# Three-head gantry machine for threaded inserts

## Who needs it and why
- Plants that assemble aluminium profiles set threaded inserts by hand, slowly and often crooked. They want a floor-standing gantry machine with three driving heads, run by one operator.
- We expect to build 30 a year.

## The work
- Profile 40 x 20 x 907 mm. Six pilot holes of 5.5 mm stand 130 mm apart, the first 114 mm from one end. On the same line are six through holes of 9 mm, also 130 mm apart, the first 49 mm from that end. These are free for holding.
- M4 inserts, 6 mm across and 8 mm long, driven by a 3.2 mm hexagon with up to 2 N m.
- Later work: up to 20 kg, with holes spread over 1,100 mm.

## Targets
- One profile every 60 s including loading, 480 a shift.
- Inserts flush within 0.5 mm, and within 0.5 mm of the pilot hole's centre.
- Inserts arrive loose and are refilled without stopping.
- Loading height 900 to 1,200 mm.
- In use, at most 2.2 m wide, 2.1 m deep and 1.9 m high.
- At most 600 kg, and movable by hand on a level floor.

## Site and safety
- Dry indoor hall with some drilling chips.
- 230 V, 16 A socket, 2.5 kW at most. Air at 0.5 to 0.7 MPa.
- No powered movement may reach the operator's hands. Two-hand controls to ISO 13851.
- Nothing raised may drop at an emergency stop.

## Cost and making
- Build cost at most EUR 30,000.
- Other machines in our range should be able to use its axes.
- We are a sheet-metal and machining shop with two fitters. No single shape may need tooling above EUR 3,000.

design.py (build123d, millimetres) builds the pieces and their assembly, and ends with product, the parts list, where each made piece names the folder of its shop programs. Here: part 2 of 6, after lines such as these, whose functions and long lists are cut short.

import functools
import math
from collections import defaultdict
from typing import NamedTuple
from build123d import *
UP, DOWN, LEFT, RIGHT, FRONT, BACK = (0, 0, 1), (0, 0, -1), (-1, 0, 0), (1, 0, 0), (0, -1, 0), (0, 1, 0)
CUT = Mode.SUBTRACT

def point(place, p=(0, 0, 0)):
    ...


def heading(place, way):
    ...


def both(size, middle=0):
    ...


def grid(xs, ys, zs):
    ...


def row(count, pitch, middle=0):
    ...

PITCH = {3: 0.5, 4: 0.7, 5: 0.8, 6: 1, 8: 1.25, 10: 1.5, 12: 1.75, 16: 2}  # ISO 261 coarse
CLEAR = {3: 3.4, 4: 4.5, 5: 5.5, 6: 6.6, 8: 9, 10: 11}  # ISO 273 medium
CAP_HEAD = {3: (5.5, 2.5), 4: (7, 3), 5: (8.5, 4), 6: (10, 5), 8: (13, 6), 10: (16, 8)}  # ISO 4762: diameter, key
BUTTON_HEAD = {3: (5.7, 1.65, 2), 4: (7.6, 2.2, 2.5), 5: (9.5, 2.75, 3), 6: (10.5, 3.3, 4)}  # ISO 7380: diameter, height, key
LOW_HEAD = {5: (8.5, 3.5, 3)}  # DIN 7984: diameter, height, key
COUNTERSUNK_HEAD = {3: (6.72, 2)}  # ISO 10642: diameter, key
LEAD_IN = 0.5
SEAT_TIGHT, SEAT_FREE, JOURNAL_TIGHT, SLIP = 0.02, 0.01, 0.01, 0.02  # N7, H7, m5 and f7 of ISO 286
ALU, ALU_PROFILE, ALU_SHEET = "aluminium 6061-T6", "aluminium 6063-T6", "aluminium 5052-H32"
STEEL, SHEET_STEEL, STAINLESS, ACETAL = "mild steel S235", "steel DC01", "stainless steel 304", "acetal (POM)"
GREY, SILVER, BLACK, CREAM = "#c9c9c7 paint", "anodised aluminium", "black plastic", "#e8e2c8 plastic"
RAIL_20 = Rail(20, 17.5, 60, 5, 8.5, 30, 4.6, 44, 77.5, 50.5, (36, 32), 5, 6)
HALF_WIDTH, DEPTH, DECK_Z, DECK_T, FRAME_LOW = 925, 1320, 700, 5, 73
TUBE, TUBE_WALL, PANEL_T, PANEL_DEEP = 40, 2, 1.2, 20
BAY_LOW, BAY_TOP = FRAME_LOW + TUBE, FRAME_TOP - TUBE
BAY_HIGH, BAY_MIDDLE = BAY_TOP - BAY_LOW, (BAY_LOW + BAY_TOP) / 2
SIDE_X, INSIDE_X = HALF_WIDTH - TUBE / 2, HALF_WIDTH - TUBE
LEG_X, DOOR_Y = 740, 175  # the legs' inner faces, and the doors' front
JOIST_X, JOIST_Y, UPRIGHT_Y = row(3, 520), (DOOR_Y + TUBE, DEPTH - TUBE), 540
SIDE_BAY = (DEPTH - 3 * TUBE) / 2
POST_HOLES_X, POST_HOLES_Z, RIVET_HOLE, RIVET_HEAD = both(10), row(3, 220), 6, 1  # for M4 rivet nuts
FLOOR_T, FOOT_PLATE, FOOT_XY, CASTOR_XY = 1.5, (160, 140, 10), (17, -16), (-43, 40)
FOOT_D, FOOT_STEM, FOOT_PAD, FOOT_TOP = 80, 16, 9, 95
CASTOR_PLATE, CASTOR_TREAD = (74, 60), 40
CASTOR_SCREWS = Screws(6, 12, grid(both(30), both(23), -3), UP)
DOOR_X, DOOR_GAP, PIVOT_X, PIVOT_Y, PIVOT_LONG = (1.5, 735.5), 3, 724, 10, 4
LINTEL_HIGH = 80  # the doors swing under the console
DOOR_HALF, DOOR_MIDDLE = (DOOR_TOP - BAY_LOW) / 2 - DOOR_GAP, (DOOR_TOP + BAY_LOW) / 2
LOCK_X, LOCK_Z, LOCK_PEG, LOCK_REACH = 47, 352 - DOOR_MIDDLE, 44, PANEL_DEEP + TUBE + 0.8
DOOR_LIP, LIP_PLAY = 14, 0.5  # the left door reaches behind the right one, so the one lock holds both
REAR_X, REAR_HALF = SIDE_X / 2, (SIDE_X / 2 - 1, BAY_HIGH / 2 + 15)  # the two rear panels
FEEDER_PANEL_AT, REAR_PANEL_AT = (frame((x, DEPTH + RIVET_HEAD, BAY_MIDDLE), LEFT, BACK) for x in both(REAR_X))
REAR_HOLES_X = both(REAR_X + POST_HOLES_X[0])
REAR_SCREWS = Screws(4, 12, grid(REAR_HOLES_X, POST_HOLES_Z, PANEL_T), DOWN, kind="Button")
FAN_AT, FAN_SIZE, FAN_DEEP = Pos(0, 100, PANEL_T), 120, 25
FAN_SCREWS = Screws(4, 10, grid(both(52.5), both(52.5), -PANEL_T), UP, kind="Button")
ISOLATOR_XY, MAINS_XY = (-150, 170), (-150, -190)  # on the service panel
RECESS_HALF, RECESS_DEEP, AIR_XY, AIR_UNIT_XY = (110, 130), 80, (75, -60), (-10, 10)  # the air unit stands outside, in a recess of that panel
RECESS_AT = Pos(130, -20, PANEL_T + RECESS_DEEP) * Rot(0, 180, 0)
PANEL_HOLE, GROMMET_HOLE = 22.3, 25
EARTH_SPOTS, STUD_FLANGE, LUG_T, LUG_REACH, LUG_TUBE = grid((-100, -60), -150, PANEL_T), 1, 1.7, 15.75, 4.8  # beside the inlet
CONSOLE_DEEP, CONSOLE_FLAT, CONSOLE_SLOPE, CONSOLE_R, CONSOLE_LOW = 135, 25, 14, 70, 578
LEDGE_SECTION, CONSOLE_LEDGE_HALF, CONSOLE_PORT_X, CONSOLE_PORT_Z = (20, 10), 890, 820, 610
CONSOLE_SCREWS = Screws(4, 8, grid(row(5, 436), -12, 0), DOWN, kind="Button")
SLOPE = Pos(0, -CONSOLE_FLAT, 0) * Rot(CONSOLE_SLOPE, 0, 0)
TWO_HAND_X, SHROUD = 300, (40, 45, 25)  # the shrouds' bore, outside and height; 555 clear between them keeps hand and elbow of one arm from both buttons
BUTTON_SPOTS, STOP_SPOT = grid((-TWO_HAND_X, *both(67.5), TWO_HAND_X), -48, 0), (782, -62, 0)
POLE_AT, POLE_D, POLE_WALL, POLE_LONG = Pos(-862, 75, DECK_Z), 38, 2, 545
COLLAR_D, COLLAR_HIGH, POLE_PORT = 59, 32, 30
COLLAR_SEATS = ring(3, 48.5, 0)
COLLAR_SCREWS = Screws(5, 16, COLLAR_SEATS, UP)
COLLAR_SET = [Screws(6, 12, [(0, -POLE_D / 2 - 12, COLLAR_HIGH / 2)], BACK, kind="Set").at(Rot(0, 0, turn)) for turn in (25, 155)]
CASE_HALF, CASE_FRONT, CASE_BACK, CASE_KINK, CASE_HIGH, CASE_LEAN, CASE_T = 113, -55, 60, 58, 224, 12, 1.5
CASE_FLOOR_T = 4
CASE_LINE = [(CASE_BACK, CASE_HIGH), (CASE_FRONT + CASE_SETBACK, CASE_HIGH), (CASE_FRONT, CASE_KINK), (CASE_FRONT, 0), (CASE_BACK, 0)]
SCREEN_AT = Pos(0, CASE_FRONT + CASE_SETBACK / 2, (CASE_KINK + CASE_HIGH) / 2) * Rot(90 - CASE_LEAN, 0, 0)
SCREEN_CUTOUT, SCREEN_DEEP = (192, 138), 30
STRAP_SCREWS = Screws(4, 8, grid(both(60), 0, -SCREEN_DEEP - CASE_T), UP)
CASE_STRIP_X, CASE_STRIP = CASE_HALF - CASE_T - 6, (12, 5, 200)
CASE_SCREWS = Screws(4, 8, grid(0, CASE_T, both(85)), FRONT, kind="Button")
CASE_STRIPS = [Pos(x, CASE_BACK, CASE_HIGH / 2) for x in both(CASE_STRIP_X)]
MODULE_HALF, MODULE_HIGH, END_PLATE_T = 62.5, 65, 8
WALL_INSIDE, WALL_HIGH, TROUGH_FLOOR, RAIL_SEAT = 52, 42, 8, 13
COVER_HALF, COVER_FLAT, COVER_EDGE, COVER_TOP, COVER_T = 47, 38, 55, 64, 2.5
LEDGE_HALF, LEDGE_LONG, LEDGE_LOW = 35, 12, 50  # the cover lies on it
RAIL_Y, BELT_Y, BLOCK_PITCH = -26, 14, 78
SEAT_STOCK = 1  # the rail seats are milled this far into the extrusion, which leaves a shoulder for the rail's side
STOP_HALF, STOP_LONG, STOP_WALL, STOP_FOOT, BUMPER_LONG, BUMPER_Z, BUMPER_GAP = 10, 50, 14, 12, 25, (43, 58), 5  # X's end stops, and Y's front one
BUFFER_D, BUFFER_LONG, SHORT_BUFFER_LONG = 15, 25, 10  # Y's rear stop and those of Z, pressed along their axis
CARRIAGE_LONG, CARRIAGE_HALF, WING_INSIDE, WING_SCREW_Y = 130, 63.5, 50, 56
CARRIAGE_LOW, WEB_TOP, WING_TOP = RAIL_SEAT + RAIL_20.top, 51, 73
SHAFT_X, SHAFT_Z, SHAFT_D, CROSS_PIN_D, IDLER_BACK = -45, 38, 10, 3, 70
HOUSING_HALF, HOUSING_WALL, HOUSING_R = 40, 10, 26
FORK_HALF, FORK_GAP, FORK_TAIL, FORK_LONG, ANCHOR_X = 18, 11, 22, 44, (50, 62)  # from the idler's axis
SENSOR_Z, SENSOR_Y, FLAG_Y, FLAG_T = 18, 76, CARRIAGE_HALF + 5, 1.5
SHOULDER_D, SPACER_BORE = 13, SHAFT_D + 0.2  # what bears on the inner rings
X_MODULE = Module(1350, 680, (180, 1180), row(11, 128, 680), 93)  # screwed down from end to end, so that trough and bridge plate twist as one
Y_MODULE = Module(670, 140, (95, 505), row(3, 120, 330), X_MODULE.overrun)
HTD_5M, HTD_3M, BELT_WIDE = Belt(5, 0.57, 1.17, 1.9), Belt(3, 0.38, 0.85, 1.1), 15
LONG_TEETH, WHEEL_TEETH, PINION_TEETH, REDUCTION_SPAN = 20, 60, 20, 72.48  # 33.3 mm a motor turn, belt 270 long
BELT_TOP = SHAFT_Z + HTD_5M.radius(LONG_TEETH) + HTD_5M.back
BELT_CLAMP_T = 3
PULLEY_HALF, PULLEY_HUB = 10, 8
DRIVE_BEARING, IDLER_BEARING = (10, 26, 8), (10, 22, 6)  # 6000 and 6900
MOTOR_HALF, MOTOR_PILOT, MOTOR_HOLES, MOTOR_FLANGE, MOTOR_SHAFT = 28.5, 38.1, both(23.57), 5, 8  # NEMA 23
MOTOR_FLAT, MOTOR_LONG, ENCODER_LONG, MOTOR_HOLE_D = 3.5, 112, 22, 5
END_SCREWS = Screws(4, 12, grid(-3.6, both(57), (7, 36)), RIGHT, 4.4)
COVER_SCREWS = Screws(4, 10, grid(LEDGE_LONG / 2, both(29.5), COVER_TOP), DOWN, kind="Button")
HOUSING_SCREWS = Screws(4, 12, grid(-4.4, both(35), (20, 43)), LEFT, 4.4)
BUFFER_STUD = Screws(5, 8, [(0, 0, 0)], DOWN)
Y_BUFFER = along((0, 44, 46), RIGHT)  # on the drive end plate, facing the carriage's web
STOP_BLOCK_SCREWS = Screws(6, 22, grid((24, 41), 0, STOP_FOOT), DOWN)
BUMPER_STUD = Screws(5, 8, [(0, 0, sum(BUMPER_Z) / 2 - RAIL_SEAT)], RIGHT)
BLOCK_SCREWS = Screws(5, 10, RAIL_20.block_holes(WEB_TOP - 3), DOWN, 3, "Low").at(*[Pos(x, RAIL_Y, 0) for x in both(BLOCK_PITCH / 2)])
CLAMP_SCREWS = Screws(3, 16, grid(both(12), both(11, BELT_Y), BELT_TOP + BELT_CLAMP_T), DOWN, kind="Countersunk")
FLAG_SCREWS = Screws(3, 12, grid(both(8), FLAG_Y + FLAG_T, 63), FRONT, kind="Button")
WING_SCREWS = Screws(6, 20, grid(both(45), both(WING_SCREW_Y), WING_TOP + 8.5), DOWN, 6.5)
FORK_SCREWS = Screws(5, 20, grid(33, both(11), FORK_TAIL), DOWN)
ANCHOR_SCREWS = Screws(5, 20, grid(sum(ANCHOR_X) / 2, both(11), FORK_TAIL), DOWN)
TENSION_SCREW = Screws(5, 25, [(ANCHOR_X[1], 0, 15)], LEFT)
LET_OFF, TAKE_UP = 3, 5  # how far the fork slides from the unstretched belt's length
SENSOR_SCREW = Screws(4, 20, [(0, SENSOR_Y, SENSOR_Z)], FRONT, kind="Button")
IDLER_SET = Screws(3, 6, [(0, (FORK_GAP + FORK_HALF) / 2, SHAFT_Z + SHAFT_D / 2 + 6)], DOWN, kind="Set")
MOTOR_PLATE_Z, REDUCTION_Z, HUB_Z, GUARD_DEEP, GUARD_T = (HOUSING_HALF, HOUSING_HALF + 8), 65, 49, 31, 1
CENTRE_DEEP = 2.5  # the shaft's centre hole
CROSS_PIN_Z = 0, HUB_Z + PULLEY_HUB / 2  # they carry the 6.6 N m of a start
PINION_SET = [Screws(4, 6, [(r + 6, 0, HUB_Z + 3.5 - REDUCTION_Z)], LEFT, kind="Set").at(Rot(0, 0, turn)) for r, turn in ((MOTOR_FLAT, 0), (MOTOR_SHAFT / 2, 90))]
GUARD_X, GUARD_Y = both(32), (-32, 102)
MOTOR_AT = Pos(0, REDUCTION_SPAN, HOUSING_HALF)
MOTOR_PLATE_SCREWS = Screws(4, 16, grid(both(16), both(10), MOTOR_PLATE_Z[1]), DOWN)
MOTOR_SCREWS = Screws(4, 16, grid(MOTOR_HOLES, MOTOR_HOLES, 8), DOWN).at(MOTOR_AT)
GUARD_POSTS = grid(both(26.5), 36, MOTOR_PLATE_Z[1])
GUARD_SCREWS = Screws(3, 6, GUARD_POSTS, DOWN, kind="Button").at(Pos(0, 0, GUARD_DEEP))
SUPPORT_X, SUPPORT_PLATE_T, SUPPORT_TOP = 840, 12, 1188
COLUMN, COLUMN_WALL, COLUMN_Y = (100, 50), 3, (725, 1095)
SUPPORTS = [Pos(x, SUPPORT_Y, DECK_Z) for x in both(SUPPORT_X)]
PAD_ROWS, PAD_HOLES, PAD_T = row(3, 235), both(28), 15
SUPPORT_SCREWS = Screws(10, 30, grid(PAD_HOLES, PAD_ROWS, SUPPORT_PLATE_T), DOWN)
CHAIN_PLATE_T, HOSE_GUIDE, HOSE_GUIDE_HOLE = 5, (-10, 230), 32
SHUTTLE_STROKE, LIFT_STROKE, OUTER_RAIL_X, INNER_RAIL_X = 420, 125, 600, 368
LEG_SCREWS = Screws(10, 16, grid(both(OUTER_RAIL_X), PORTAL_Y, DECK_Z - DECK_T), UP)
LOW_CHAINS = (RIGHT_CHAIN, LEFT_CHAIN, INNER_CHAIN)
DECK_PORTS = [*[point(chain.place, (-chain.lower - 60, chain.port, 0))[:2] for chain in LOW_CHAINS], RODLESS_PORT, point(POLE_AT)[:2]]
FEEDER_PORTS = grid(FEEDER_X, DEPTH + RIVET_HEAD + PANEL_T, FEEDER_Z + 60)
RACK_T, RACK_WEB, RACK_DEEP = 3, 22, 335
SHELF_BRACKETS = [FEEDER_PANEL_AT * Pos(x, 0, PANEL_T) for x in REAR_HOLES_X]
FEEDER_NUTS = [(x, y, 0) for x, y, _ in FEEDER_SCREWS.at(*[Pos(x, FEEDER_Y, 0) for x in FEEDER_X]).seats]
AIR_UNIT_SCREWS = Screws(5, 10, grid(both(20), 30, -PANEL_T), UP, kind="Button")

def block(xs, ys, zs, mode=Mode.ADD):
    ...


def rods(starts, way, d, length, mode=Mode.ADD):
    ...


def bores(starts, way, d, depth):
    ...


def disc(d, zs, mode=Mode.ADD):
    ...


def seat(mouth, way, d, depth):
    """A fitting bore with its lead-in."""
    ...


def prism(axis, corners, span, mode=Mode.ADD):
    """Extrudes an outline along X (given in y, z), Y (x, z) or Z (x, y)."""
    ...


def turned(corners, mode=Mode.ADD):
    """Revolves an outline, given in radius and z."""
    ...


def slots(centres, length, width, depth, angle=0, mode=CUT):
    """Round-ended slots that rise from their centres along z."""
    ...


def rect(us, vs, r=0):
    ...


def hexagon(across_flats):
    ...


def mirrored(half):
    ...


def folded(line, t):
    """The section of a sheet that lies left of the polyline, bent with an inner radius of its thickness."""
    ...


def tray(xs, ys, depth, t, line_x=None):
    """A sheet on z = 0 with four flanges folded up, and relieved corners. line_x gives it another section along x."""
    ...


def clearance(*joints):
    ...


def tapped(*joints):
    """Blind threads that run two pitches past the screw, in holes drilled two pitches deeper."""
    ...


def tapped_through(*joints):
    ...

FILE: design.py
# ---- The list of pieces
PIECES, SHAPES = {}, {}


def listed(make, entry):
    name = make.__name__.removeprefix("make_").replace("_", " ").capitalize()
    PIECES[name], SHAPES[name] = entry, functools.cache(make)
    return SHAPES[name]


def made(material, finish, **more):
    return lambda make: listed(make, {"folder": make.__name__.removeprefix("make_"), "material": material, "finish": finish, **more})


def bought(name, finish=None, grams=None, **more):
    known = {"bought": name, "finish": finish, "grams": grams, **more}
    return lambda make: listed(make, {key: value for key, value in known.items() if value is not None})


def threads(starts, way, d, length, pitch=None, male=False):
    return [{"male": male, "d": d, "pitch": pitch or PITCH[d], "from": list(p), "to": list(Vector(p) + Vector(way) * length)} for p in starts]


def stud(d, zs, pitch=None):
    return threads([(0, 0, min(zs))], UP, d, max(zs) - min(zs), pitch, male=True)


# ---- Standard parts
def make_screw(kind, m, length):
    with BuildPart() as part:
        disc(m, (-length, 0))
        if kind == "Cap":
            d, key = CAP_HEAD[m]
            turned([(0, 0), (d / 2, 0), (d / 2, 0.9 * m), (d / 2 - 0.1 * m, m), (0, m)])
            prism("Z", hexagon(key), (0.45 * m, m), CUT)
        elif kind == "Button":
            d, high, key = BUTTON_HEAD[m]
            turned([(0, 0), (d / 2, 0), (d / 2, 0.2 * high), (0.4 * d, 0.7 * high), (0.26 * d, high), (0, high)])
            prism("Z", hexagon(key), (0.3 * high, high), CUT)
        elif kind == "Low":
            d, high, key = LOW_HEAD[m]
            turned([(0, 0), (d / 2, 0), (d / 2, high - 0.1 * m), (d / 2 - 0.1 * m, high), (0, high)])
            prism("Z", hexagon(key), (0.3 * high, high), CUT)
        elif kind == "Countersunk":
            d, key = COUNTERSUNK_HEAD[m]
            turned([(0, 0), (d / 2, 0), (0, -d / 2)])
            prism("Z", hexagon(key), (-0.4 * m, 0), CUT)
        else:
            prism("Z", hexagon(m / 2), (-m / 2, 0), CUT)
    return part.part


def screw_piece(kind, m, length):
    name = f"{kind} screw M{m}x{length}"
    standard = {"Cap": "ISO4762", "Button": "ISO7380", "Low": "low-head socket cap screw DIN 7984", "Countersunk": "ISO10642", "Set": "ISO4026"}[kind]
    PIECES[name] = {"bought": f"{standard} M{m}x{length}"}
    if kind == "Low":
        PIECES[name] |= {"finish": "black steel", "material": "steel", "threads": stud(m, (-length, 0))}
    SHAPES[name] = functools.partial(make_screw, kind, m, length)
    return name


def make_dowel(d, length):
    with BuildPart() as part:
        disc(d, (0, length))
        chamfer(part.edges().filter_by(GeomType.CIRCLE), LEAD_IN)
    return part.part


def dowel_piece(d, length):
    name = f"Dowel {d}x{length}"
    PIECES[name], SHAPES[name] = {"bought": f"ISO2338 {d}x{length}"}, functools.partial(make_dowel, d, length)
    return name


def sleeve(bore, d, length):
    with BuildPart() as part:
        turned(rect((bore / 2, d / 2), (0, length)))
    return part.part


def nut(m, across_flats, high):
    with BuildPart() as part:
        prism("Z", hexagon(across_flats), (0, high))
        disc(m, (0, high), CUT)
    return part.part


def lock_nut(m, across_flats, body, high):
    with BuildPart() as part:
        add(nut(m, across_flats, body))
        turned([(m / 2, body), (0.47 * across_flats, body), (0.47 * across_flats, high, 0.5), (m / 2, high)])
    return part.part


@bought("ISO10511 M4")
def make_tray_nut():
    return lock_nut(4, 7, 3.2, 5)


@bought("ISO7040 M5")
def make_earth_nut():
    return lock_nut(5, 8, 4.7, 6.2)


def spring_pin(d, length):
    with BuildPart() as part:
        turned(rect((0.3 * d, d / 2), both(length / 2)))
        block((0, d), both(0.06 * d), both(length / 2), CUT)
    return part.part


def bearing_pieces(name, sold_as, bore, d, width, **more):
    """The inner ring, and the outer ring with its balls and seals."""
    middle = bore + 0.32 * (d - bore)
    for side, sizes in (("inner", (bore, middle)), ("outer", (middle + 0.1, d))):
        PIECES[f"{name} {side} ring"] = {"bought": sold_as, **more}
        SHAPES[f"{name} {side} ring"] = functools.partial(sleeve, *sizes, width)
    return name


def rail_section(size, play=0):
    w, h = size.width / 2 + play, size.height
    waist = w - 0.15 * h
    return mirrored([(w, -play), (w, 0.45 * h), (waist, 0.58 * h), (waist, 0.68 * h), (w, 0.8 * h), (w, 0.95 * h + play), (w - 0.05 * h, h + play)])


def profile_rail(size, length):
    with BuildPart() as part:
        prism("X", rail_section(size), both(length / 2))
        clearance(size.screws(length, size.height))
    return part.part


def rail_block(size):
    with BuildPart() as part:
        block(both(size.steel_length / 2), both(size.block_width / 2), (size.gap, size.top))
        block(both(size.block_length / 2), both(size.block_width / 2 - 0.6), (size.gap, size.top - 1))  # return caps and wipers
        prism("X", rail_section(size, 0.05), both(size.block_length / 2), CUT)
        bores(size.block_holes(size.top), DOWN, size.thread, size.thread_depth)
    return part.part


def block_threads(size):
    return threads(size.block_holes(size.top), DOWN, size.thread, size.thread_depth)


@bought("panel nut M22 x 1.5", "zinc steel", 9, material="steel", threads=threads([(0, 0, 0)], UP, 22, 5, 1.5))
def make_panel_nut():
    return nut(22, 27, 5)


# ---- Cabinet
def square_tube(length, mitres=(False, False)):
    """Along x, about its middle. A mitre leaves the -y side long."""
    prism("X", rect(both(TUBE / 2), both(TUBE / 2), 2 * TUBE_WALL), both(length / 2))
    prism("X", rect(both(TUBE / 2 - TUBE_WALL), both(TUBE / 2 - TUBE_WALL), TUBE_WALL), both(length / 2), CUT)
    for side, mitred in zip((-1, 1), mitres):
        if mitred:
            prism("Z", [(side * length / 2, -TUBE / 2), (side * length / 2, TUBE / 2), (side * (length / 2 - TUBE), TUBE / 2)], both(TUBE), CUT)


def plain_tube(length, mitres=(False, False)):
    with BuildPart() as part:
        square_tube(length, mitres)
    return part.part


@made(STEEL, GREY)
def make_rear_tube():
    return plain_tube(2 * HALF_WIDTH, (True, True))


@made(STEEL, GREY)
def make_front_tube():
    with BuildPart() as part:
        square_tube(2 * HALF_WIDTH, (True, True))
        bores(grid(both(OUTER_RAIL_X), 0, -TUBE / 2), UP, 20, TUBE)  # the way to the shuttle's front screws
    return part.part


@made(STEEL, GREY)
def make_side_tube():
    return plain_tube(DEPTH, (True, True))


@made(STEEL, GREY)
def make_toe_tube():
    return plain_tube(HALF_WIDTH - LEG_X, (True, True))


@made(STEEL, GREY)
def make_return_tube():
    return plain_tube(DOOR_Y, (True, False))


@made(STEEL, GREY)
def make_door_sill():
    with BuildPart() as part:
        square_tube(2 * INSIDE_X)
        bores(grid(both(PIVOT_X), PIVOT_Y - TUBE / 2, 0), UP, RIVET_HOLE, TUBE)
    return part.part


@made(STEEL, GREY)
def make_door_lintel():
    with BuildPart() as part:
        prism("X", rect((0, PANEL_DEEP), (0, LINTEL_HIGH), 2 * TUBE_WALL), both(LEG_X))
        prism("X", rect((TUBE_WALL, PANEL_DEEP - TUBE_WALL), (TUBE_WALL, LINTEL_HIGH - TUBE_WALL), TUBE_WALL), both(LEG_X), CUT)
        bores(grid(both(PIVOT_X), PIVOT_Y, 0), UP, RIVET_HOLE, TUBE_WALL)
    return part.part


@made(STEEL, GREY)
def make_joist():
    return plain_tube(JOIST_Y[1] - JOIST_Y[0])


@made(STEEL, GREY)
def make_post():
    return plain_tube(BAY_HIGH)


@made(STEEL, GREY)
def make_drilled_post():
    with BuildPart() as part:
        square_tube(BAY_HIGH)
        bores(grid(POST_HOLES_Z, POST_HOLES_X, 0), UP, RIVET_HOLE, TUBE)
    return part.part


@made(STEEL, GREY)
def make_foot_plate():
    wide, long, t = FOOT_PLATE
    with BuildPart() as part:
        prism("Z", rect(both(wide / 2), both(long / 2), 4), both(t / 2))
        bores([(*FOOT_XY, -t / 2)], UP, FOOT_STEM, t)
        tapped_through(CASTOR_SCREWS.at(Pos(*CASTOR_XY, -t / 2)))
    return part.part


@made(STEEL, "#dcdee2 paint")
def make_deck():
    to_deck = Pos(0, 0, -DECK_Z)
    with BuildPart() as part:
        prism("Z", rect(both(HALF_WIDTH), (0, DEPTH)), (-DECK_T, 0))
        clearance(SUPPORT_SCREWS.at(*SUPPORTS).at(to_deck), LEG_SCREWS.at(to_deck), COLLAR_SCREWS.at(to_deck * POLE_AT * Pos(0, 0, -DECK_T)))
        slots(grid(both(SUPPORT_X), COLUMN_Y, 0), 80, 36, -DECK_T)  # cable ways
        bores([(x, y, 0) for x, y in DECK_PORTS], DOWN, GROMMET_HOLE, DECK_T)
        tapped_through(*[chain.fixed_screws.at(to_deck * chain.place) for chain in LOW_CHAINS])
    return part.part


@made(STEEL, GREY)
def make_deck_pad():
    with BuildPart() as part:
        Box(84, 40, PAD_T)
        bores(grid(PAD_HOLES, 0, -PAD_T / 2), UP, SUPPORT_SCREWS.m, PAD_T)
    return part.part


@made(SHEET_STEEL, GREY)
def make_cabinet_floor():
    side, near, far, gap = INSIDE_X - 1, JOIST_Y[0] - 15, JOIST_Y[1] - 1, TUBE / 2 + 1
    with BuildPart() as part:
        block(both(side), (near, far), (0, FLOOR_T))
        for x, y in [(0, DOOR_Y + TUBE), *[(x, UPRIGHT_Y) for x in JOIST_X], *[(x, DOOR_Y + TUBE / 2) for x in both(LEG_X + TUBE / 2)]]:
            block(both(gap, x), both(gap, y), (0, FLOOR_T), CUT)
    return part.part


@made(SHEET_STEEL, GREY)
def make_right_leg_cover():
    with BuildPart() as part:
        prism("Z", folded([(0, DOOR_Y), (0, 0), (INSIDE_X - LEG_X - 1, 0)], PANEL_T), (-BAY_HIGH / 2 - 0.7, BAY_HIGH / 2))
        bores([(CONSOLE_PORT_X - LEG_X, 0, CONSOLE_PORT_Z - BAY_MIDDLE)], BACK, GROMMET_HOLE, PANEL_T)  # to the console
    return part.part


@made(SHEET_STEEL, GREY)
def make_left_leg_cover():
    with BuildPart() as part:
        add(make_right_leg_cover())
        mirror(about=Plane.YZ, mode=Mode.REPLACE)
    return part.part


def side_tray():
    tray(both(SIDE_BAY / 2), both(BAY_HIGH / 2), PANEL_DEEP, PANEL_T)


@made(SHEET_STEEL, GREY)
def make_side_panel():
    with BuildPart() as part:
        side_tray()
    return part.part


@made(SHEET_STEEL, GREY)
def make_vent_panel():
    with BuildPart() as part:
        side_tray()
        for y in row(11, 10):
            slots([point(FAN_AT, (0, y, 0))], 2 * round(math.sqrt(57 ** 2 - y ** 2)), 6, -PANEL_T)
        clearance(FAN_SCREWS.at(FAN_AT))
    return part.part


@made(SHEET_STEEL, GREY)
def make_service_panel():
    with BuildPart() as part:
        side_tray()
        bores([(*xy, 0) for xy in (ISOLATOR_XY, MAINS_XY)], UP, PANEL_HOLE, PANEL_T)
        prism("Z", rect(*[both(half - 3, middle) for half, middle in zip(RECESS_HALF, point(RECESS_AT))], 3), (0, PANEL_T), CUT)
    return part.part


@made(SHEET_STEEL, GREY)
def make_air_recess():
    with BuildPart() as part:
        tray(both(RECESS_HALF[0]), both(RECESS_HALF[1]), RECESS_DEEP, PANEL_T)
        bores([(*AIR_XY, 0)], UP, PANEL_HOLE, PANEL_T)
        clearance(AIR_UNIT_SCREWS.at(Pos(*AIR_UNIT_XY, PANEL_T)))
    return part.part


def door_leaf(side):
    """x from the cabinet's middle, y downward, z inward."""
    near, far = DOOR_X
    if side < 0:
        line = [(-far, PANEL_DEEP), (-far, 0), (-near, 0), (-near, PANEL_DEEP - PANEL_T), (DOOR_LIP, PANEL_DEEP - PANEL_T)]
    else:
        line = [(near, PANEL_DEEP - PANEL_T - LIP_PLAY), (near, 0), (far, 0), (far, PANEL_DEEP)]
    tray(sorted(side * x for x in DOOR_X), both(DOOR_HALF), PANEL_DEEP, PANEL_T, line)
    bores([(side * PIVOT_X, -DOOR_HALF, PIVOT_Y)], BACK, 6.3, 2 * DOOR_HALF)


@made(SHEET_STEEL, GREY)
def make_left_door():
    with BuildPart() as part:
        door_leaf(-1)
    return part.part


@made(SHEET_STEEL, GREY)
def make_right_door():
    with BuildPart() as part:
        door_leaf(1)
        bores([(LOCK_X, -LOCK_Z, 0)], UP, PANEL_HOLE, PANEL_T)
        bores([(LOCK_X, LOCK_PEG - LOCK_Z, 0)], UP, 8.3, PANEL_T)
    return part.part


@made(SHEET_STEEL, GREY)
def make_rear_panel():  # it hangs on its top screws by keyholes, and is lifted off by its flange
    (x, y), top = REAR_HALF, POST_HOLES_Z[-1]
    with BuildPart() as part:
        prism("X", folded([(-y, 0), (y, 0), (y, PANEL_DEEP)], PANEL_T), both(x))
        slots(grid(both(250), 180, 0), 110, 10, PANEL_T)
        clearance(REAR_SCREWS)
        slots(grid(REAR_HOLES_X, top - 6, 0), 12 + CLEAR[4], CLEAR[4], PANEL_T, 90)
        bores(grid(REAR_HOLES_X, top - 12, 0), UP, 9, PANEL_T)
    return part.part


@made(SHEET_STEEL, GREY)
def make_feeder_panel():
    with BuildPart() as part:
        prism("Z", rect(both(REAR_HALF[0]), both(REAR_HALF[1]), 5), (0, PANEL_T))
        bores([point(FEEDER_PANEL_AT.inverse(), port) for port in FEEDER_PORTS], DOWN, GROMMET_HOLE, PANEL_T)
        clearance(REAR_SCREWS)
    return part.part


@made(SHEET_STEEL, GREY)
def make_shelf_bracket():  # about its upper screw, with z pointing backward
    low, top = POST_HOLES_Z[0] - 15, 15
    with BuildPart() as part:
        prism("Y", folded([(-9, 0), (RACK_WEB, 0), (RACK_WEB, RACK_DEEP)], RACK_T), (low, top))
        prism("X", [(low, 40), (top - 70, RACK_DEEP), (low, RACK_DEEP)], (0, RACK_WEB), CUT)
        bores(grid(0, POST_HOLES_Z[:2], 0), UP, CLEAR[4], RACK_T)
    return part.part


@made(SHEET_STEEL, GREY)
def make_feeder_shelf():
    near, far = (DEPTH + RIVET_HEAD + PANEL_T + y for y in (10, RACK_DEEP - 5))
    right, left = (point(at, (RACK_WEB, 0, 0))[0] for at in SHELF_BRACKETS)
    with BuildPart() as part:
        prism("X", folded([(far, -30), (far, 0), (near, 0), (near, -30)], RACK_T), (left + RACK_T, right))
        bores(FEEDER_NUTS, DOWN, 6.4, RACK_T)  # for the clinch nuts
    return part.part


@bought("blind rivet nut M4, flat head, sheet 0.5-3, steel", "zinc steel", 1.4, material="steel", threads=threads([(0, 0, -5.5)], DOWN, 4, 4.5))
def make_rivet_nut():  # the collar that it folds behind the wall is not drawn
    r = RIVET_HOLE / 2
    with BuildPart() as part:
        turned([(2, -10), (r - 0.4, -10), (r, -9.6), (r, 0), (4.5, 0), (4.5, RIVET_HEAD), (2.35, RIVET_HEAD), (2.35, -5.5), (2, -5.5)])
    return part.part


@bought("weld stud M5 x 10, ISO 13918 PT, steel 4.8, copper plated", "copper", 1.4, material=STEEL, threads=stud(5, (2, 10)))
def make_earth_stud():
    with BuildPart() as part:
        disc(6.5, (0, STUD_FLANGE))
        disc(5, (0, 10))
    return part.part


@bought("steel bush 4.1 x 6 x 4", "bright steel", 0.5, material="steel")
def make_door_pivot():
    return sleeve(4.1, 6, PIVOT_LONG)


@bought("nylon spacer 6.2 x 12 x 2", "white plastic", 0.2, material="PA6")
def make_door_washer():
    return sleeve(6.2, 12, DOOR_GAP - RIVET_HEAD)


@bought("pot magnet 12 with M4 stud, 25 N", "zinc steel", 15, threads=stud(4, (-11, 0)))
def make_door_magnet():
    with BuildPart() as part:
        disc(12, (0, PANEL_DEEP - PANEL_T - RIVET_HEAD))
        disc(4, (-11, 0))
    return part.part


LOCK = "flush handle lock 29 x 82 with long spindle"


@bought(LOCK, "grey zinc", 90, material="zinc", threads=stud(22, (0, 16), 1.5))
def make_lock_body():
    with BuildPart() as part:
        slots([(0, LOCK_PEG / 2, 0)], 82, 29, -4, 90, Mode.ADD)
        chamfer(part.edges().group_by(Axis.Z)[0], 2)
        disc(22, (0, 16))
        disc(16, (16, LOCK_REACH - 0.1))
        rods([(0, LOCK_PEG, 0)], UP, 8, 5)
        disc(12, (-4, LOCK_REACH), CUT)
    return part.part


@bought(LOCK, "chrome", 70, material="zinc", threads=threads([(0, 0, LOCK_REACH + 3)], DOWN, 6, 12))
def make_lock_handle():
    with BuildPart() as part:
        slots([(0, 25, -4.1)], 66, 17, -5, 90, Mode.ADD)
        chamfer(part.edges().group_by(Axis.Z)[0], 1.5)
        block(both(1), (40, 49), (-10, -6), CUT)  # keyway
        disc(11.9, (-4.1, LOCK_REACH))
        block(both(4), both(4), (LOCK_REACH, LOCK_REACH + 3))
        bores([(0, 0, LOCK_REACH + 3)], DOWN, 6, 12)
    return part.part


@made(STAINLESS, "stainless steel")
def make_lock_tongue():
    with BuildPart() as part:
        prism("Z", rect((-42, 11), both(10), 5), (0, 3))
        block(both(4.1), both(4.1), (0, 3), CUT)
    return part.part


FOOT = "machine foot 80, M16, with rubber pad"


@bought(FOOT, "chrome", 420, material="steel", threads=stud(FOOT_STEM, (42, FOOT_TOP)))
def make_foot():
    r = FOOT_D / 2
    with BuildPart() as part:
        turned([(0, FOOT_PAD), (r, FOOT_PAD), (r, 18, 4), (14, 32), (0, 32)])
        prism("Z", hexagon(24), (32, 42))
        disc(FOOT_STEM, (42, FOOT_TOP))
    return part.part


@bought(FOOT, "#d2502a rubber", 50, material="rubber")
def make_foot_pad():
    with BuildPart() as part:
        turned([(0, 0), (FOOT_D / 2, 0, 3), (FOOT_D / 2, FOOT_PAD), (0, FOOT_PAD)])
    return part.part


@bought("ISO4035 M16")
def make_foot_nut():
    return nut(FOOT_STEM, 24, 8)


CASTOR = "low swivel castor 44 x 40, 220 kg, plate 74 x 60"


@bought(CASTOR, "black paint", 300, material="steel")
def make_castor_fork():
    gap = CASTOR_TREAD / 2 + 0.5
    with BuildPart() as part:
        prism("Z", rect(both(CASTOR_PLATE[0] / 2), both(CASTOR_PLATE[1] / 2), 5), (-3, 0))
        disc(44, (-13, -3))
        prism("X", [(-16, -13), (16, -13), (25, -47, 6), (6, -47, 6)], both(gap + 3))
        block(both(gap), (-30, 30), (-50, -14), CUT)
        rods([(-gap - 5, 15, -38)], RIGHT, 8, 2 * (gap + 5))
        clearance(CASTOR_SCREWS)
    return part.part


@bought(CASTOR, BLACK, 90, material="PA6")
def make_castor_wheel():
    with BuildPart() as part:
        rods([(-CASTOR_TREAD / 2, 15, -38)], RIGHT, 44, CASTOR_TREAD)
        fillet(part.edges().filter_by(GeomType.CIRCLE), 3)
        bores([(-CASTOR_TREAD / 2, 15, -38)], RIGHT, 8.1, CASTOR_TREAD)
    return part.part


# ---- Console. z = 0 is the deck's top.
def console_plan(inset):
    x, y, r = HALF_WIDTH - inset, inset - CONSOLE_DEEP, CONSOLE_R - inset
    return [(-x, 0), (-x, y, r), (x, y, r), (x, 0)]


def console_line(deep):
    return [(0, 0), (-CONSOLE_FLAT, 0), (-deep, (CONSOLE_FLAT - deep) * math.tan(math.radians(CONSOLE_SLOPE)))]


@made(SHEET_STEEL, "#dcdee2 paint")
def make_console_top():
    with BuildPart() as part:
        prism("X", folded(console_line(CONSOLE_DEEP + 5), PANEL_T), both(HALF_WIDTH))
        prism("Z", console_plan(PANEL_T + 0.2), (-50, 1), Mode.INTERSECT)
        bores([point(SLOPE * Pos(0, 0, 1), p) for p in (*BUTTON_SPOTS, STOP_SPOT)], heading(SLOPE, DOWN), PANEL_HOLE, 2 * PANEL_T)
        clearance(CONSOLE_SCREWS)
    return part.part


@made(SHEET_STEEL, GREY)
def make_console_skirt():
    zs = CONSOLE_LOW - DECK_Z, 0
    with BuildPart() as part:
        prism("Z", console_plan(0), zs)
        prism("Z", console_plan(PANEL_T), zs, CUT)
        prism("X", [*console_line(CONSOLE_DEEP + 5)[1:], (-CONSOLE_DEEP - 5, 0)], both(HALF_WIDTH), CUT)
    return part.part


@made(SHEET_STEEL, GREY)
def make_console_pan():
    low = CONSOLE_LOW - DECK_Z
    with BuildPart() as part:
        prism("X", folded([(-CONSOLE_DEEP, low), (0, low), (0, BAY_TOP + 15 - DECK_Z)], PANEL_T), both(HALF_WIDTH))
        prism("Z", console_plan(PANEL_T + 0.8), (low, 0), Mode.INTERSECT)
        bores(grid(both(CONSOLE_PORT_X), 0, CONSOLE_PORT_Z - DECK_Z), FRONT, GROMMET_HOLE, PANEL_T)
    return part.part


@made(STEEL, GREY)
def make_console_ledge():
    wide, t = LEDGE_SECTION
    with BuildPart() as part:
        block(both(CONSOLE_LEDGE_HALF), (-wide, 0), (-PANEL_T - t, -PANEL_T))
        tapped_through(CONSOLE_SCREWS)
    return part.part


@made(STEEL, "#dcdee2 paint")
def make_button_shroud():  # it stands 13 above the cap, so that only a finger gets there
    bore, d, high = SHROUD
    with BuildPart() as part:
        turned([(bore / 2, 0), (d / 2, 0), (d / 2, high, 1), (bore / 2, high, 1)])
    return part.part


BUTTON = "metal push button 22 mm, momentary, 1 NO + 1 NC, lit 24 V"


@bought(BUTTON, "chrome", 30, threads=stud(22, (-16, 0), 1.5))
def make_button_body():
    with BuildPart() as part:
        turned([(0, -42), (10, -42), (10, -16), (11, -16), (11, 0), (14.5, 0), (14.5, 9, 1.5), (12, 9), (12, 4), (0, 4)])
    return part.part


def button_cap():
    with BuildPart() as part:
        turned([(0, 4), (11.9, 4), (11.9, 11.5, 2), (0, 11.5)])
    return part.part


for colour, tone in (("Green", "#169a52"), ("Amber", "#e8b050"), ("Red", "#c0283c")):
    PIECES[f"{colour} button"], SHAPES[f"{colour} button"] = {"bought": BUTTON, "finish": f"{tone} plastic", "grams": 3}, button_cap

EMERGENCY_STOP = "emergency stop 22 mm, mushroom 38, twist release, two NC contacts"


@bought(EMERGENCY_STOP, "#f0a050 plastic", 45, threads=stud(22, (-16, 0), 1.5))
def make_emergency_stop_body():
    with BuildPart() as part:
        turned([(0, -50), (10.5, -50), (10.5, -16), (11, -16), (11, 0), (16, 0), (16, 8, 2), (6, 8), (6, 13), (0, 13)])
    return part.part

@bought(EMERGENCY_STOP, "#c81e32 plastic", 15)
def make_emergency_stop_head():
    with BuildPart() as part:
        turned([(0, 13), (16, 13), (16, 21), (19, 21), (19, 28, 2), (9, 31), (8, 30), (0, 30)])
    return part.part


# ---- Screen and pole
@made(STAINLESS, "polished stainless steel")
def make_pole():
    return sleeve(POLE_D - 2 * POLE_WALL, POLE_D, POLE_LONG)


COLLAR_BORE = POLE_D + 0.3


@made(ALU, "polished aluminium")
def make_pole_collar():
    r, bore = COLLAR_D / 2, COLLAR_BORE / 2
    with BuildPart() as part:
        turned([(bore, 0), (r, 0), (r, COLLAR_HIGH - 1), (r - 1, COLLAR_HIGH), (bore + LEAD_IN, COLLAR_HIGH), (bore, COLLAR_HIGH - LEAD_IN)])
        tapped(COLLAR_SCREWS)
        tapped_through(*COLLAR_SET)
    return part.part


@made(SHEET_STEEL, GREY)
def make_screen_case():
    with BuildPart() as part:
        prism("X", folded(CASE_LINE, CASE_T), both(CASE_HALF - CASE_T))
        with Locations(SCREEN_AT):
            Box(*SCREEN_CUTOUT, 4 * CASE_T, mode=CUT)
        disc(POLE_PORT, (0, CASE_T), CUT)
        bores(COLLAR_SEATS, UP, CLEAR[COLLAR_SCREWS.m], CASE_T)
    return part.part


@made(STEEL, GREY)
def make_case_floor():  # it leads a push on the screen into the collar
    with BuildPart() as part:
        prism("Z", rect(both(CASE_HALF - 5), (CASE_FRONT + 5, CASE_BACK - 2), 4), (CASE_T, CASE_T + CASE_FLOOR_T))
        disc(POLE_PORT, (0, CASE_HIGH), CUT)
        bores(COLLAR_SEATS, UP, CLEAR[COLLAR_SCREWS.m], CASE_HIGH)
    return part.part


@made(SHEET_STEEL, GREY)
def make_screen_cheek():
    with BuildPart() as part:
        prism("X", [CASE_LINE[0], *[(*p, 2 * CASE_T) for p in CASE_LINE[1:-1]], CASE_LINE[-1]], both(CASE_T / 2))
    return part.part


@made(STEEL, GREY)
def make_case_strip():
    wide, t, long = CASE_STRIP
    with BuildPart() as part:
        block(both(wide / 2), (-t, 0), both(long / 2))
        tapped_through(CASE_SCREWS)
    return part.part


@made(SHEET_STEEL, GREY)
def make_screen_back():
    with BuildPart() as part:
        prism("Y", rect(both(CASE_HALF), (0, CASE_HIGH), 2), (CASE_BACK, CASE_BACK + CASE_T))
        clearance(CASE_SCREWS.at(*CASE_STRIPS))
    return part.part


@made("galvanised steel DX51D", "zinc steel")
def make_screen_strap():  # its legs press the case against the screen's bezel
    low, x = -SCREEN_DEEP - CASE_T, SCREEN_CUTOUT[0] / 2 + 3
    with BuildPart() as part:
        prism("Y", folded([(-x, -CASE_T), (-x, low), (x, low), (x, -CASE_T)], CASE_T), both(20))
        clearance(STRAP_SCREWS)
    return part.part


SCREEN = "touch screen panel 7 inch, 24 V 7 W"


@bought(SCREEN, BLACK, 620, threads=threads(grid(both(60), 0, -SCREEN_DEEP), UP, 4, 8))
def make_screen():
    with BuildPart() as part:
        prism("Z", rect(both(100), both(73), 7), (0, 6))
        chamfer(part.edges().group_by(Axis.Z)[-1], 2)
        prism("Z", [(-88, -59), (88, -59), (88, 60), (-56, 60), (-64, 51), (-88, 51)], (5.2, 6), CUT)
        block(both(77), both(43), (4, 6), CUT)
        block(both(SCREEN_CUTOUT[0] / 2 - 0.5), both(SCREEN_CUTOUT[1] / 2 - 0.5), (-SCREEN_DEEP, 0))
        tapped(STRAP_SCREWS)
    return part.part


@bought(SCREEN, "#3a3d38 plastic", 30)
def make_screen_glass():
    with BuildPart() as part:
        block(both(77), both(43), (4, 4.8))
    return part.part


def grommet(t, hole):
    r = hole / 2
    with BuildPart() as part:
        turned([(r - 2, -t - 2), (r + 1, -t - 2), (r + 1, -t), (r, -t), (r, 0), (r + 3, 0), (r + 3, 2.5, 1), (r - 2, 2.5, 1)])
    return part.part


GROMMETS = {"Deck": (DECK_T, GROMMET_HOLE), "Column": (COLUMN_WALL, GROMMET_HOLE), "Console": (2 * PANEL_T, GROMMET_HOLE),
            "Panel": (PANEL_T, GROMMET_HOLE), "Hose": (CHAIN_PLATE_T, HOSE_GUIDE_HOLE)}
for wall_name, (wall, opening) in GROMMETS.items():
    PIECES[f"{wall_name} grommet"] = {"bought": f"cable grommet for a hole of {opening} in {wall} mm", "material": "rubber", "finish": "black rubber"}
    SHAPES[f"{wall_name} grommet"] = functools.partial(grommet, wall, opening)


# ---- Linear modules
def far_end(length):
    return Pos(length, 0, 0) * Rot(0, 0, 180)


def trough_section(floor):
    """The outside that all modules share, closed by the floor's corners from +y to -y."""
    y = MODULE_HALF
    wall = [(y, 0), (y, 11), (y - 1, 11), (y - 1, 12.5), (y, 12.5), (y, 26), (y - 3, 26), (y - 3, 29.5), (y, 29.5),
            (y, WALL_HIGH - 1), (y - 1, WALL_HIGH), (WALL_INSIDE, WALL_HIGH)]
    return [*wall, *floor, *[(-u, v) for u, v in reversed(wall)]]


def belt_section(seat_z):
    edge, rib = RAIL_Y - RAIL_20.width / 2, RAIL_SEAT + SEAT_STOCK
    return trough_section([(WALL_INSIDE, RAIL_SEAT), (38, RAIL_SEAT), (36, TROUGH_FLOOR), (-12, TROUGH_FLOOR), (-12, seat_z),
                           *[(edge, z) for z in (seat_z, rib) if seat_z < rib], (edge - 4, rib), (edge - 4, RAIL_SEAT), (-WALL_INSIDE, RAIL_SEAT)])


BELT_TROUGH, BELT_EXTRUSION = belt_section(RAIL_SEAT), belt_section(RAIL_SEAT + SEAT_STOCK)
COVER_SECTION = [*mirrored([(COVER_FLAT, COVER_TOP), (COVER_HALF, COVER_EDGE + 1), (COVER_HALF, COVER_EDGE), (COVER_HALF - 2.5, COVER_EDGE), (COVER_FLAT - 1, COVER_TOP - COVER_T)])]


def belt_trough(module, stop_screws):
    with BuildPart() as part:
        prism("X", BELT_TROUGH, (0, module.length))
        tapped(END_SCREWS, END_SCREWS.at(far_end(module.length)))
        tapped_through(module.rail_screws, stop_screws, module.foot_screws(0, RAIL_SEAT))
        tapped_through(FORK_SCREWS.at(module.idler), ANCHOR_SCREWS.at(module.idler))
        bores(grid(module.sensors, -MODULE_HALF, SENSOR_Z), BACK, SENSOR_SCREW.m, 2 * MODULE_HALF)
    return part.part


def module_cover(length):
    with BuildPart() as part:
        prism("X", COVER_SECTION, (0.5, length - 0.5))
        clearance(COVER_SCREWS.at(Location(), far_end(length)))
    return part.part


@made(ALU_PROFILE, SILVER)
def make_x_trough():
    return belt_trough(X_MODULE, STOP_BLOCK_SCREWS.at(*X_MODULE.stop_blocks))


@made(ALU_PROFILE, SILVER)
def make_y_trough():
    return belt_trough(Y_MODULE, STOP_BLOCK_SCREWS.at(Y_MODULE.stop_blocks[1]))


@made(ALU_PROFILE, SILVER)
def make_x_cover():
    return module_cover(X_MODULE.length)


@made(ALU_PROFILE, SILVER)
def make_y_cover():
    return module_cover(Y_MODULE.length)


def cover_ledge(low=LEDGE_LOW):
    prism("X", rect(both(LEDGE_HALF), (low, COVER_TOP - COVER_T), 2), (0, LEDGE_LONG))
    tapped_through(COVER_SCREWS)


def end_plate():
    prism("X", mirrored([(MODULE_HALF, 0, 2), (MODULE_HALF, WALL_HIGH + 1, 15), (COVER_HALF, MODULE_HIGH, 15)]), (-END_PLATE_T, 0))
    cover_ledge()
    clearance(END_SCREWS)


@made(ALU, SILVER)
def make_end_plate():
    with BuildPart() as part:
        end_plate()
    return part.part


@made(ALU, SILVER)
def make_drive_end_plate():
    with BuildPart() as part:
        end_plate()
        prism("X", rect(both(10, BELT_Y), both(20, SHAFT_Z), 3.5), (-END_PLATE_T, LEDGE_LONG), CUT)  # the belt's way
        clearance(HOUSING_SCREWS)
        tapped_through(BUFFER_STUD.at(Y_BUFFER))
    return part.part


@made(ALU, SILVER)
def make_drive_housing():
    _, d, wide = DRIVE_BEARING
    with BuildPart() as part:
        prism("X", rect(both(HOUSING_HALF), both(HOUSING_R, SHAFT_Z), 2), (SHAFT_X - HOUSING_R, -END_PLATE_T))
        prism("X", rect(both(HOUSING_HALF - HOUSING_WALL), both(21, SHAFT_Z), 8.5), (SHAFT_X - 20, -END_PLATE_T), CUT)
        bores([(SHAFT_X, -HOUSING_HALF, SHAFT_Z)], BACK, d - 4, 2 * HOUSING_HALF)
        seat((SHAFT_X, -HOUSING_HALF, SHAFT_Z), BACK, d - SEAT_TIGHT, wide)
        seat((SHAFT_X, HOUSING_HALF, SHAFT_Z), FRONT, d - SEAT_TIGHT, wide)
        bores([(SHAFT_X + x, -HOUSING_HALF, SHAFT_Z + y) for x, y, _ in MOTOR_PLATE_SCREWS.seats], BACK, MOTOR_PLATE_SCREWS.m, 2 * HOUSING_HALF)
        bores([(SHAFT_X, 0, SHAFT_Z)], LEFT, 4.5, HOUSING_R)  # a punch drives the cross pin out through it
        tapped(HOUSING_SCREWS)
    return part.part


def carriage_section():
    return mirrored([(CARRIAGE_HALF, CARRIAGE_LOW), (CARRIAGE_HALF, WING_TOP), (WING_INSIDE, WING_TOP), (WING_INSIDE, WEB_TOP)])


@made(ALU, SILVER)
def make_carriage():
    with BuildPart() as part:
        prism("X", carriage_section(), both(CARRIAGE_LONG / 2))
        for x in row(12, HTD_5M.pitch):  # ribs that stand between the belt's teeth
            block(both(0.8, x), both(8, BELT_Y), (WEB_TOP, WEB_TOP + 2.3))
        clearance(BLOCK_SCREWS)
        tapped(WING_SCREWS, FLAG_SCREWS, FLAG_SCREWS.at(Rot(0, 0, 180)))
        tapped_through(CLAMP_SCREWS)
    return part.part


@made(STAINLESS, "stainless steel")
def make_belt_clamp():
    with BuildPart() as part:
        prism("Z", rect(both(30), both(18, BELT_Y), 3), (BELT_TOP, BELT_TOP + BELT_CLAMP_T))
        clearance(CLAMP_SCREWS)
    return part.part


@made("brass C260", "brass")
def make_sensor_flag():
    with BuildPart() as part:
        prism("Y", mirrored([(6, 34, 1), (6, 54, 1), (16, 54, 1), (16, 71, 1)]), (FLAG_Y, FLAG_Y + FLAG_T))
        clearance(FLAG_SCREWS)
    return part.part


@made(ALU, "black anodised aluminium")
def make_idler_fork():
    with BuildPart() as part:
        block((-11, FORK_LONG), both(FORK_HALF), (TROUGH_FLOOR, FORK_TAIL))
        block((-11, 13), both(FORK_HALF), (FORK_TAIL, SHAFT_Z + 11))
        prism("Z", rect((-30, 23), both(FORK_GAP + 0.05), 6.5), (0, MODULE_HIGH), CUT)
        bores([(0, -FORK_HALF, SHAFT_Z)], BACK, SHAFT_D, 2 * FORK_HALF)
        slots(FORK_SCREWS.at(Pos((LET_OFF - TAKE_UP) / 2, 0, 0)).seats, LET_OFF + TAKE_UP + CLEAR[5], CLEAR[5], -FORK_TAIL)
        tapped(TENSION_SCREW.at(Pos(-TAKE_UP, 0, 0)))
        tapped_through(IDLER_SET)
    return part.part


@made(ALU, "black anodised aluminium")
def make_tension_block():
    with BuildPart() as part:
        block(ANCHOR_X, both(FORK_HALF), (TROUGH_FLOOR, FORK_TAIL))
        clearance(ANCHOR_SCREWS, TENSION_SCREW)
    return part.part


@made("alloy steel 42CrMo4", "bright steel")
def make_drive_shaft():
    """Tempered to 34 HRC, it bears about 470 MPa for good; the belt bends it with 285 at the cross hole."""
    r, end = (SHAFT_D - SLIP) / 2, REDUCTION_Z + 9
    with BuildPart() as part:
        turned([(0, -HOUSING_HALF - 3), (SHOULDER_D / 2, -HOUSING_HALF - 3), (SHOULDER_D / 2, -HOUSING_HALF), (r, -HOUSING_HALF), (r, end - LEAD_IN), (r - LEAD_IN, end),
                (CENTRE_DEEP * math.tan(math.pi / 6), end), (0, end - CENTRE_DEEP)])
        bores(grid(-SHAFT_D, 0, CROSS_PIN_Z), RIGHT, CROSS_PIN_D, 2 * SHAFT_D)
    return part.part


@made("stainless steel 303", "stainless steel")
def make_shaft_spacer():
    return sleeve(SPACER_BORE, SHOULDER_D, HUB_Z - HOUSING_HALF)


@made(ALU, SILVER)
def make_motor_plate():
    with BuildPart() as part:
        prism("Z", rect(GUARD_X, GUARD_Y, 2), MOTOR_PLATE_Z)
        disc(DRIVE_BEARING[1] - 4, MOTOR_PLATE_Z, CUT)
        slots([point(MOTOR_AT)], MOTOR_PILOT + 4.2, MOTOR_PILOT + 0.2, 8, 90)  # the motor slides to tighten its belt
        slots(MOTOR_SCREWS.seats, 7.5, CLEAR[4], -8, 90)
        clearance(MOTOR_PLATE_SCREWS)
        bores(GUARD_POSTS, DOWN, GUARD_SCREWS.m, 8)
    return part.part


@made(STAINLESS, "stainless steel")
def make_belt_guard():
    with BuildPart() as part:
        tray(GUARD_X, GUARD_Y, GUARD_DEEP - 0.3, GUARD_T)
        bores([(x, y, 0) for x, y, _ in GUARD_POSTS], UP, CLEAR[3], GUARD_T)
    return part.part


def standoff(length, tail):
    with BuildPart() as part:
        prism("Z", hexagon(5.5), (0, length))
        disc(3, (-tail, 0))
        disc(3, (length - 7, length), CUT)
    return part.part


@bought("hexagon standoff M3 x 30, male and female", "brass", 6, material="brass", threads=stud(3, (-6, 0)) + threads([(0, 0, 30)], DOWN, 3, 7))
def make_guard_standoff():
    return standoff(GUARD_DEEP - GUARD_T, 6)


def toothed_rim(form, teeth, half, flange=0):
    """A pulley's teeth about z = 0, between two flanges of that diameter."""
    tip = form.radius(teeth) - form.land
    with BuildSketch(Plane.XY.offset(-half)) as rim:
        Circle(tip)
        with PolarLocations(tip, teeth):
            SlotOverall(2.3 * form.tooth, 0.66 * form.pitch, mode=CUT)
    extrude(rim.sketch, amount=2 * half)
    if flange:
        rods([(0, 0, -half), (0, 0, half - 1.5)], UP, flange, 1.5)


def pulley(form, teeth, half, flange, hub, hub_end, bore, set_screws=()):
    with BuildPart() as part:
        toothed_rim(form, teeth, half, flange)
        disc(hub, (-hub_end, -half))
        disc(bore, (-hub_end, half), CUT)
        for screw in set_screws:
            bores([(0, 0, screw.seats[0][2])], -Vector(screw.way), screw.m, hub / 2)
        if not set_screws:
            bores([(-hub / 2, 0, PULLEY_HUB / 2 - hub_end)], RIGHT, CROSS_PIN_D, hub)
    return part.part


@bought("toothed pulley 20-5M-15, bore 10, hub cross-drilled", "aluminium", 41, material="aluminium")
def make_drive_pulley():
    return pulley(HTD_5M, LONG_TEETH, PULLEY_HALF, 36, 23, PULLEY_HALF + PULLEY_HUB, SHAFT_D)


@bought("timing pulley HTD 3M, 60 teeth, 15 mm belt, bore 10, hub cross-drilled", "aluminium", 120, material="aluminium")
def make_reduction_pulley():
    return pulley(HTD_3M, WHEEL_TEETH, 9, 0, 24, REDUCTION_Z - HUB_Z, SHAFT_D)


@bought("timing pulley HTD 3M, 20 teeth, 15 mm belt, bore 8", "aluminium", 15, material="aluminium", threads=threads([(4, 0, -12.5)], RIGHT, 4, 6) + threads([(0, 4, -12.5)], BACK, 4, 6))
def make_motor_pulley():
    return pulley(HTD_3M, PINION_TEETH, 9.5, 23, 20, REDUCTION_Z - HUB_Z, MOTOR_SHAFT, PINION_SET)


@bought("slotted spring pin 3 x 20, ISO 8752", "black steel", material="spring steel")
def make_cross_pin():
    return spring_pin(CROSS_PIN_D, 20)


@bought("idler pulley HTD 5M, 20 teeth, 15 mm belt, bored for two 6900", "aluminium", 20, material="aluminium")
def make_idler_pulley():
    _, d, wide = IDLER_BEARING
    with BuildPart() as part:
        toothed_rim(HTD_5M, LONG_TEETH, PULLEY_HALF, 36)
        disc(d - 3, both(PULLEY_HALF), CUT)
        bores([(0, 0, -PULLEY_HALF), (0, 0, PULLEY_HALF - wide)], UP, d - SEAT_TIGHT / 2, wide)  # M7, for the thin rings
    return part.part


def timing_belt(form, teeth, span, clamped=False):
    """A toothed belt round a pulley at the origin and another at x = span."""
    r1, r2 = (form.radius(n) for n in teeth)
    lean = math.asin((r1 - r2) / span)
    wrap, run = r1 * (math.pi / 2 + lean), span * math.cos(lean)
    half = wrap + run + r2 * (math.pi / 2 - lean)

    def spot(s, out):
        """That far along the upper half of the loop, and that far outside the pitch line."""
        straight = min(max(s - wrap, 0), run) / run
        angle = math.pi - min(s, wrap) / r1 - max(s - wrap - run, 0) / r2
        radius = r1 + (r2 - r1) * straight + out
        return span * straight + radius * math.cos(angle), radius * math.sin(angle)

    flank = [(-0.31, 0), (-0.15, 1), (0.15, 1), (0.31, 0)]
    corners = [((k + u) * form.pitch, deep) for k in range(round(half / form.pitch) + 1) for u, deep in flank]
    inside = [(s, spot(s, -form.land - deep * form.tooth)) for s, deep in corners if 0 < s < half]
    upper = [p for s, p in inside if not (clamped and wrap + form.pitch / 2 < s < wrap + run - form.pitch / 2)]  # no teeth on the clamp's run
    lower = [(x, -y) for _, (x, y) in reversed(inside)]
    a, b = spot(wrap, form.back), spot(wrap + run, form.back)
    with BuildPart() as part:
        with BuildLine() as back:
            Line(a, b)
            ThreePointArc(b, spot(half, form.back), (b[0], -b[1]))
            Line((b[0], -b[1]), (a[0], -a[1]))
            ThreePointArc((a[0], -a[1]), spot(0, form.back), a)
        section = Face(back.wire(), [Wire.make_polygon(upper + lower)])
        extrude(Pos(0, 0, -BELT_WIDE / 2) * section, amount=BELT_WIDE, dir=UP, clean=False)
    return part.part


@bought("timing belt HTD 5M, 15 wide, 2750 long, both ends under the clamp", "black rubber", 160, material="rubber", flexible=True)
def make_x_belt():
    return timing_belt(HTD_5M, (LONG_TEETH, LONG_TEETH), X_MODULE.length - IDLER_BACK - SHAFT_X, clamped=True)


@bought("timing belt HTD 5M, 15 wide, 1390 long, both ends under the clamp", "black rubber", 80, material="rubber", flexible=True)
def make_y_belt():
    return timing_belt(HTD_5M, (LONG_TEETH, LONG_TEETH), Y_MODULE.length - IDLER_BACK - SHAFT_X, clamped=True)


@bought("timing belt HTD 3M, 15 wide, endless, 270 long", "black rubber", 10, material="rubber", flexible=True)
def make_reduction_belt():
    return timing_belt(HTD_3M, (WHEEL_TEETH, PINION_TEETH), REDUCTION_SPAN)


def stepper_case(length):
    """NEMA 23: the flange's face is z = 0, and the body lies below."""
    m, notch = MOTOR_HALF, 19
    with BuildPart() as part:
        prism("Z", rect(both(m), both(m), 3), (-MOTOR_FLANGE, 0))
        prism("Z", mirrored([(notch, -m), (notch, -notch, 4), (m, -notch), (m, notch), (notch, notch, 4), (notch, m)]), (-length, -MOTOR_FLANGE))
        disc(MOTOR_PILOT - 0.05, (0, 1.6))
        disc(MOTOR_SHAFT + 0.1, (2 - length, 1.6), CUT)
        disc(30.6, (9.9 - length, -9.9), CUT)  # the stator's bore
        bores(grid(MOTOR_HOLES, MOTOR_HOLES, 0), DOWN, MOTOR_HOLE_D, MOTOR_FLANGE)
    return part.part


def stepper_rotor(length, shaft):
    with BuildPart() as part:
        disc(MOTOR_SHAFT, (3 - length, shaft))
        disc(30, (10 - length, -10))
        block((MOTOR_FLAT, MOTOR_SHAFT), both(MOTOR_SHAFT), (6, shaft), CUT)
    return part.part


AXIS_MOTOR = "closed-loop stepper motor NEMA 23, 57 x 112, 48 V 4.2 A, 3 N m, with 1000 line encoder"


@bought(AXIS_MOTOR, "black paint", 1100)
def make_axis_motor():
    return stepper_case(MOTOR_LONG)


@bought("square nut M4, DIN 562", "zinc steel", 0.7, material="steel", threads=threads([(0, 0, 0)], UP, 4, 2.2))
def make_motor_nut():  # behind the flange, where the motor's body keeps it from turning
    with BuildPart() as part:
        prism("Z", rect(both(3.5), both(3.5), 0.5), (0, 2.2))
        disc(4, (0, 2.2), CUT)
    return part.part


@bought(AXIS_MOTOR, "bright steel", 500)
def make_axis_rotor():
    return stepper_rotor(MOTOR_LONG, 30)


@bought(AXIS_MOTOR, BLACK, 70)
def make_axis_encoder():
    with BuildPart() as part:
        prism("Z", rect(both(MOTOR_HALF), both(MOTOR_HALF), 12), (-MOTOR_LONG - ENCODER_LONG, -MOTOR_LONG))
        fillet(part.edges().group_by(Axis.Z)[0], 4)
        block(both(10), (MOTOR_HALF, MOTOR_HALF + 12), (-MOTOR_LONG - 16, -MOTOR_LONG))  # keyed socket
    return part.part


@made(ALU, SILVER)
def make_stop_block():
    top = COVER_TOP - COVER_T - RAIL_SEAT  # the cover rests on it
    with BuildPart() as part:
        prism("Y", [(0, 0), (STOP_LONG, 0), (STOP_LONG, STOP_FOOT), (STOP_WALL, STOP_FOOT, 4.5), (STOP_WALL, top), (0, top)], both(STOP_HALF))
        clearance(STOP_BLOCK_SCREWS)
        tapped_through(BUMPER_STUD)
    return part.part


@bought("urethane bumper 20 x 15 x 25, 90 Shore A, bonded to a plate with a stud M5 x 8", "black rubber", 15, threads=stud(5, (-8, 0)))
def make_bumper():  # the carriage's web meets it: 7.4 J at full speed press it in by 9 with about 1.7 kN
    with BuildPart() as part:
        block(both(STOP_HALF), both((BUMPER_Z[1] - BUMPER_Z[0]) / 2), (0, BUMPER_LONG))
        disc(BUMPER_STUD.m, (-BUMPER_STUD.length, 0))
    return part.part


def round_buffer(length):
    with BuildPart() as part:
        disc(BUFFER_D, (0, length))
        disc(BUFFER_STUD.m, (-BUFFER_STUD.length, 0))
    return part.part


@bought("urethane buffer 15 x 25, 90 Shore A, bonded to a plate with a stud M5 x 8", "black rubber", 8, threads=stud(5, (-8, 0)))
def make_buffer():
    return round_buffer(BUFFER_LONG)


@bought("urethane buffer 15 x 10, 90 Shore A, bonded to a plate with a stud M5 x 8", "black rubber", 5, threads=stud(5, (-8, 0)))
def make_short_buffer():
    return round_buffer(SHORT_BUFFER_LONG)


@bought("aluminium round spacer M3 x 5, plain, outside 6", "aluminium", material="aluminium")
def make_flag_spacer():
    return sleeve(3.2, 6, FLAG_Y - CARRIAGE_HALF)


@bought("fork light barrier, 5 mm slot, 24 V NPN", BLACK, 12)
def make_limit_sensor():
    with BuildPart() as part:
        prism("Y", rect(both(9), (8, 40), 2), (MODULE_HALF, SENSOR_Y))
        block(both(9), both(2.5, FLAG_Y + FLAG_T / 2), (31, 40), CUT)
        clearance(SENSOR_SCREW)
    return part.part


@bought("ISO2338 10x36")  # h8: it slides through fork and bearings
def make_idler_pin():
    with BuildPart() as part:
        disc(SHAFT_D, (0, 2 * FORK_HALF))
        chamfer(part.edges().filter_by(GeomType.CIRCLE), LEAD_IN)
    return part.part


@bought("bearing spacer 10 x 13 x 8", "bright steel", 3.3, material="steel")
def make_idler_spacer():
    return sleeve(SHAFT_D + 0.1, SHOULDER_D, 2 * (PULLEY_HALF - IDLER_BEARING[2]))
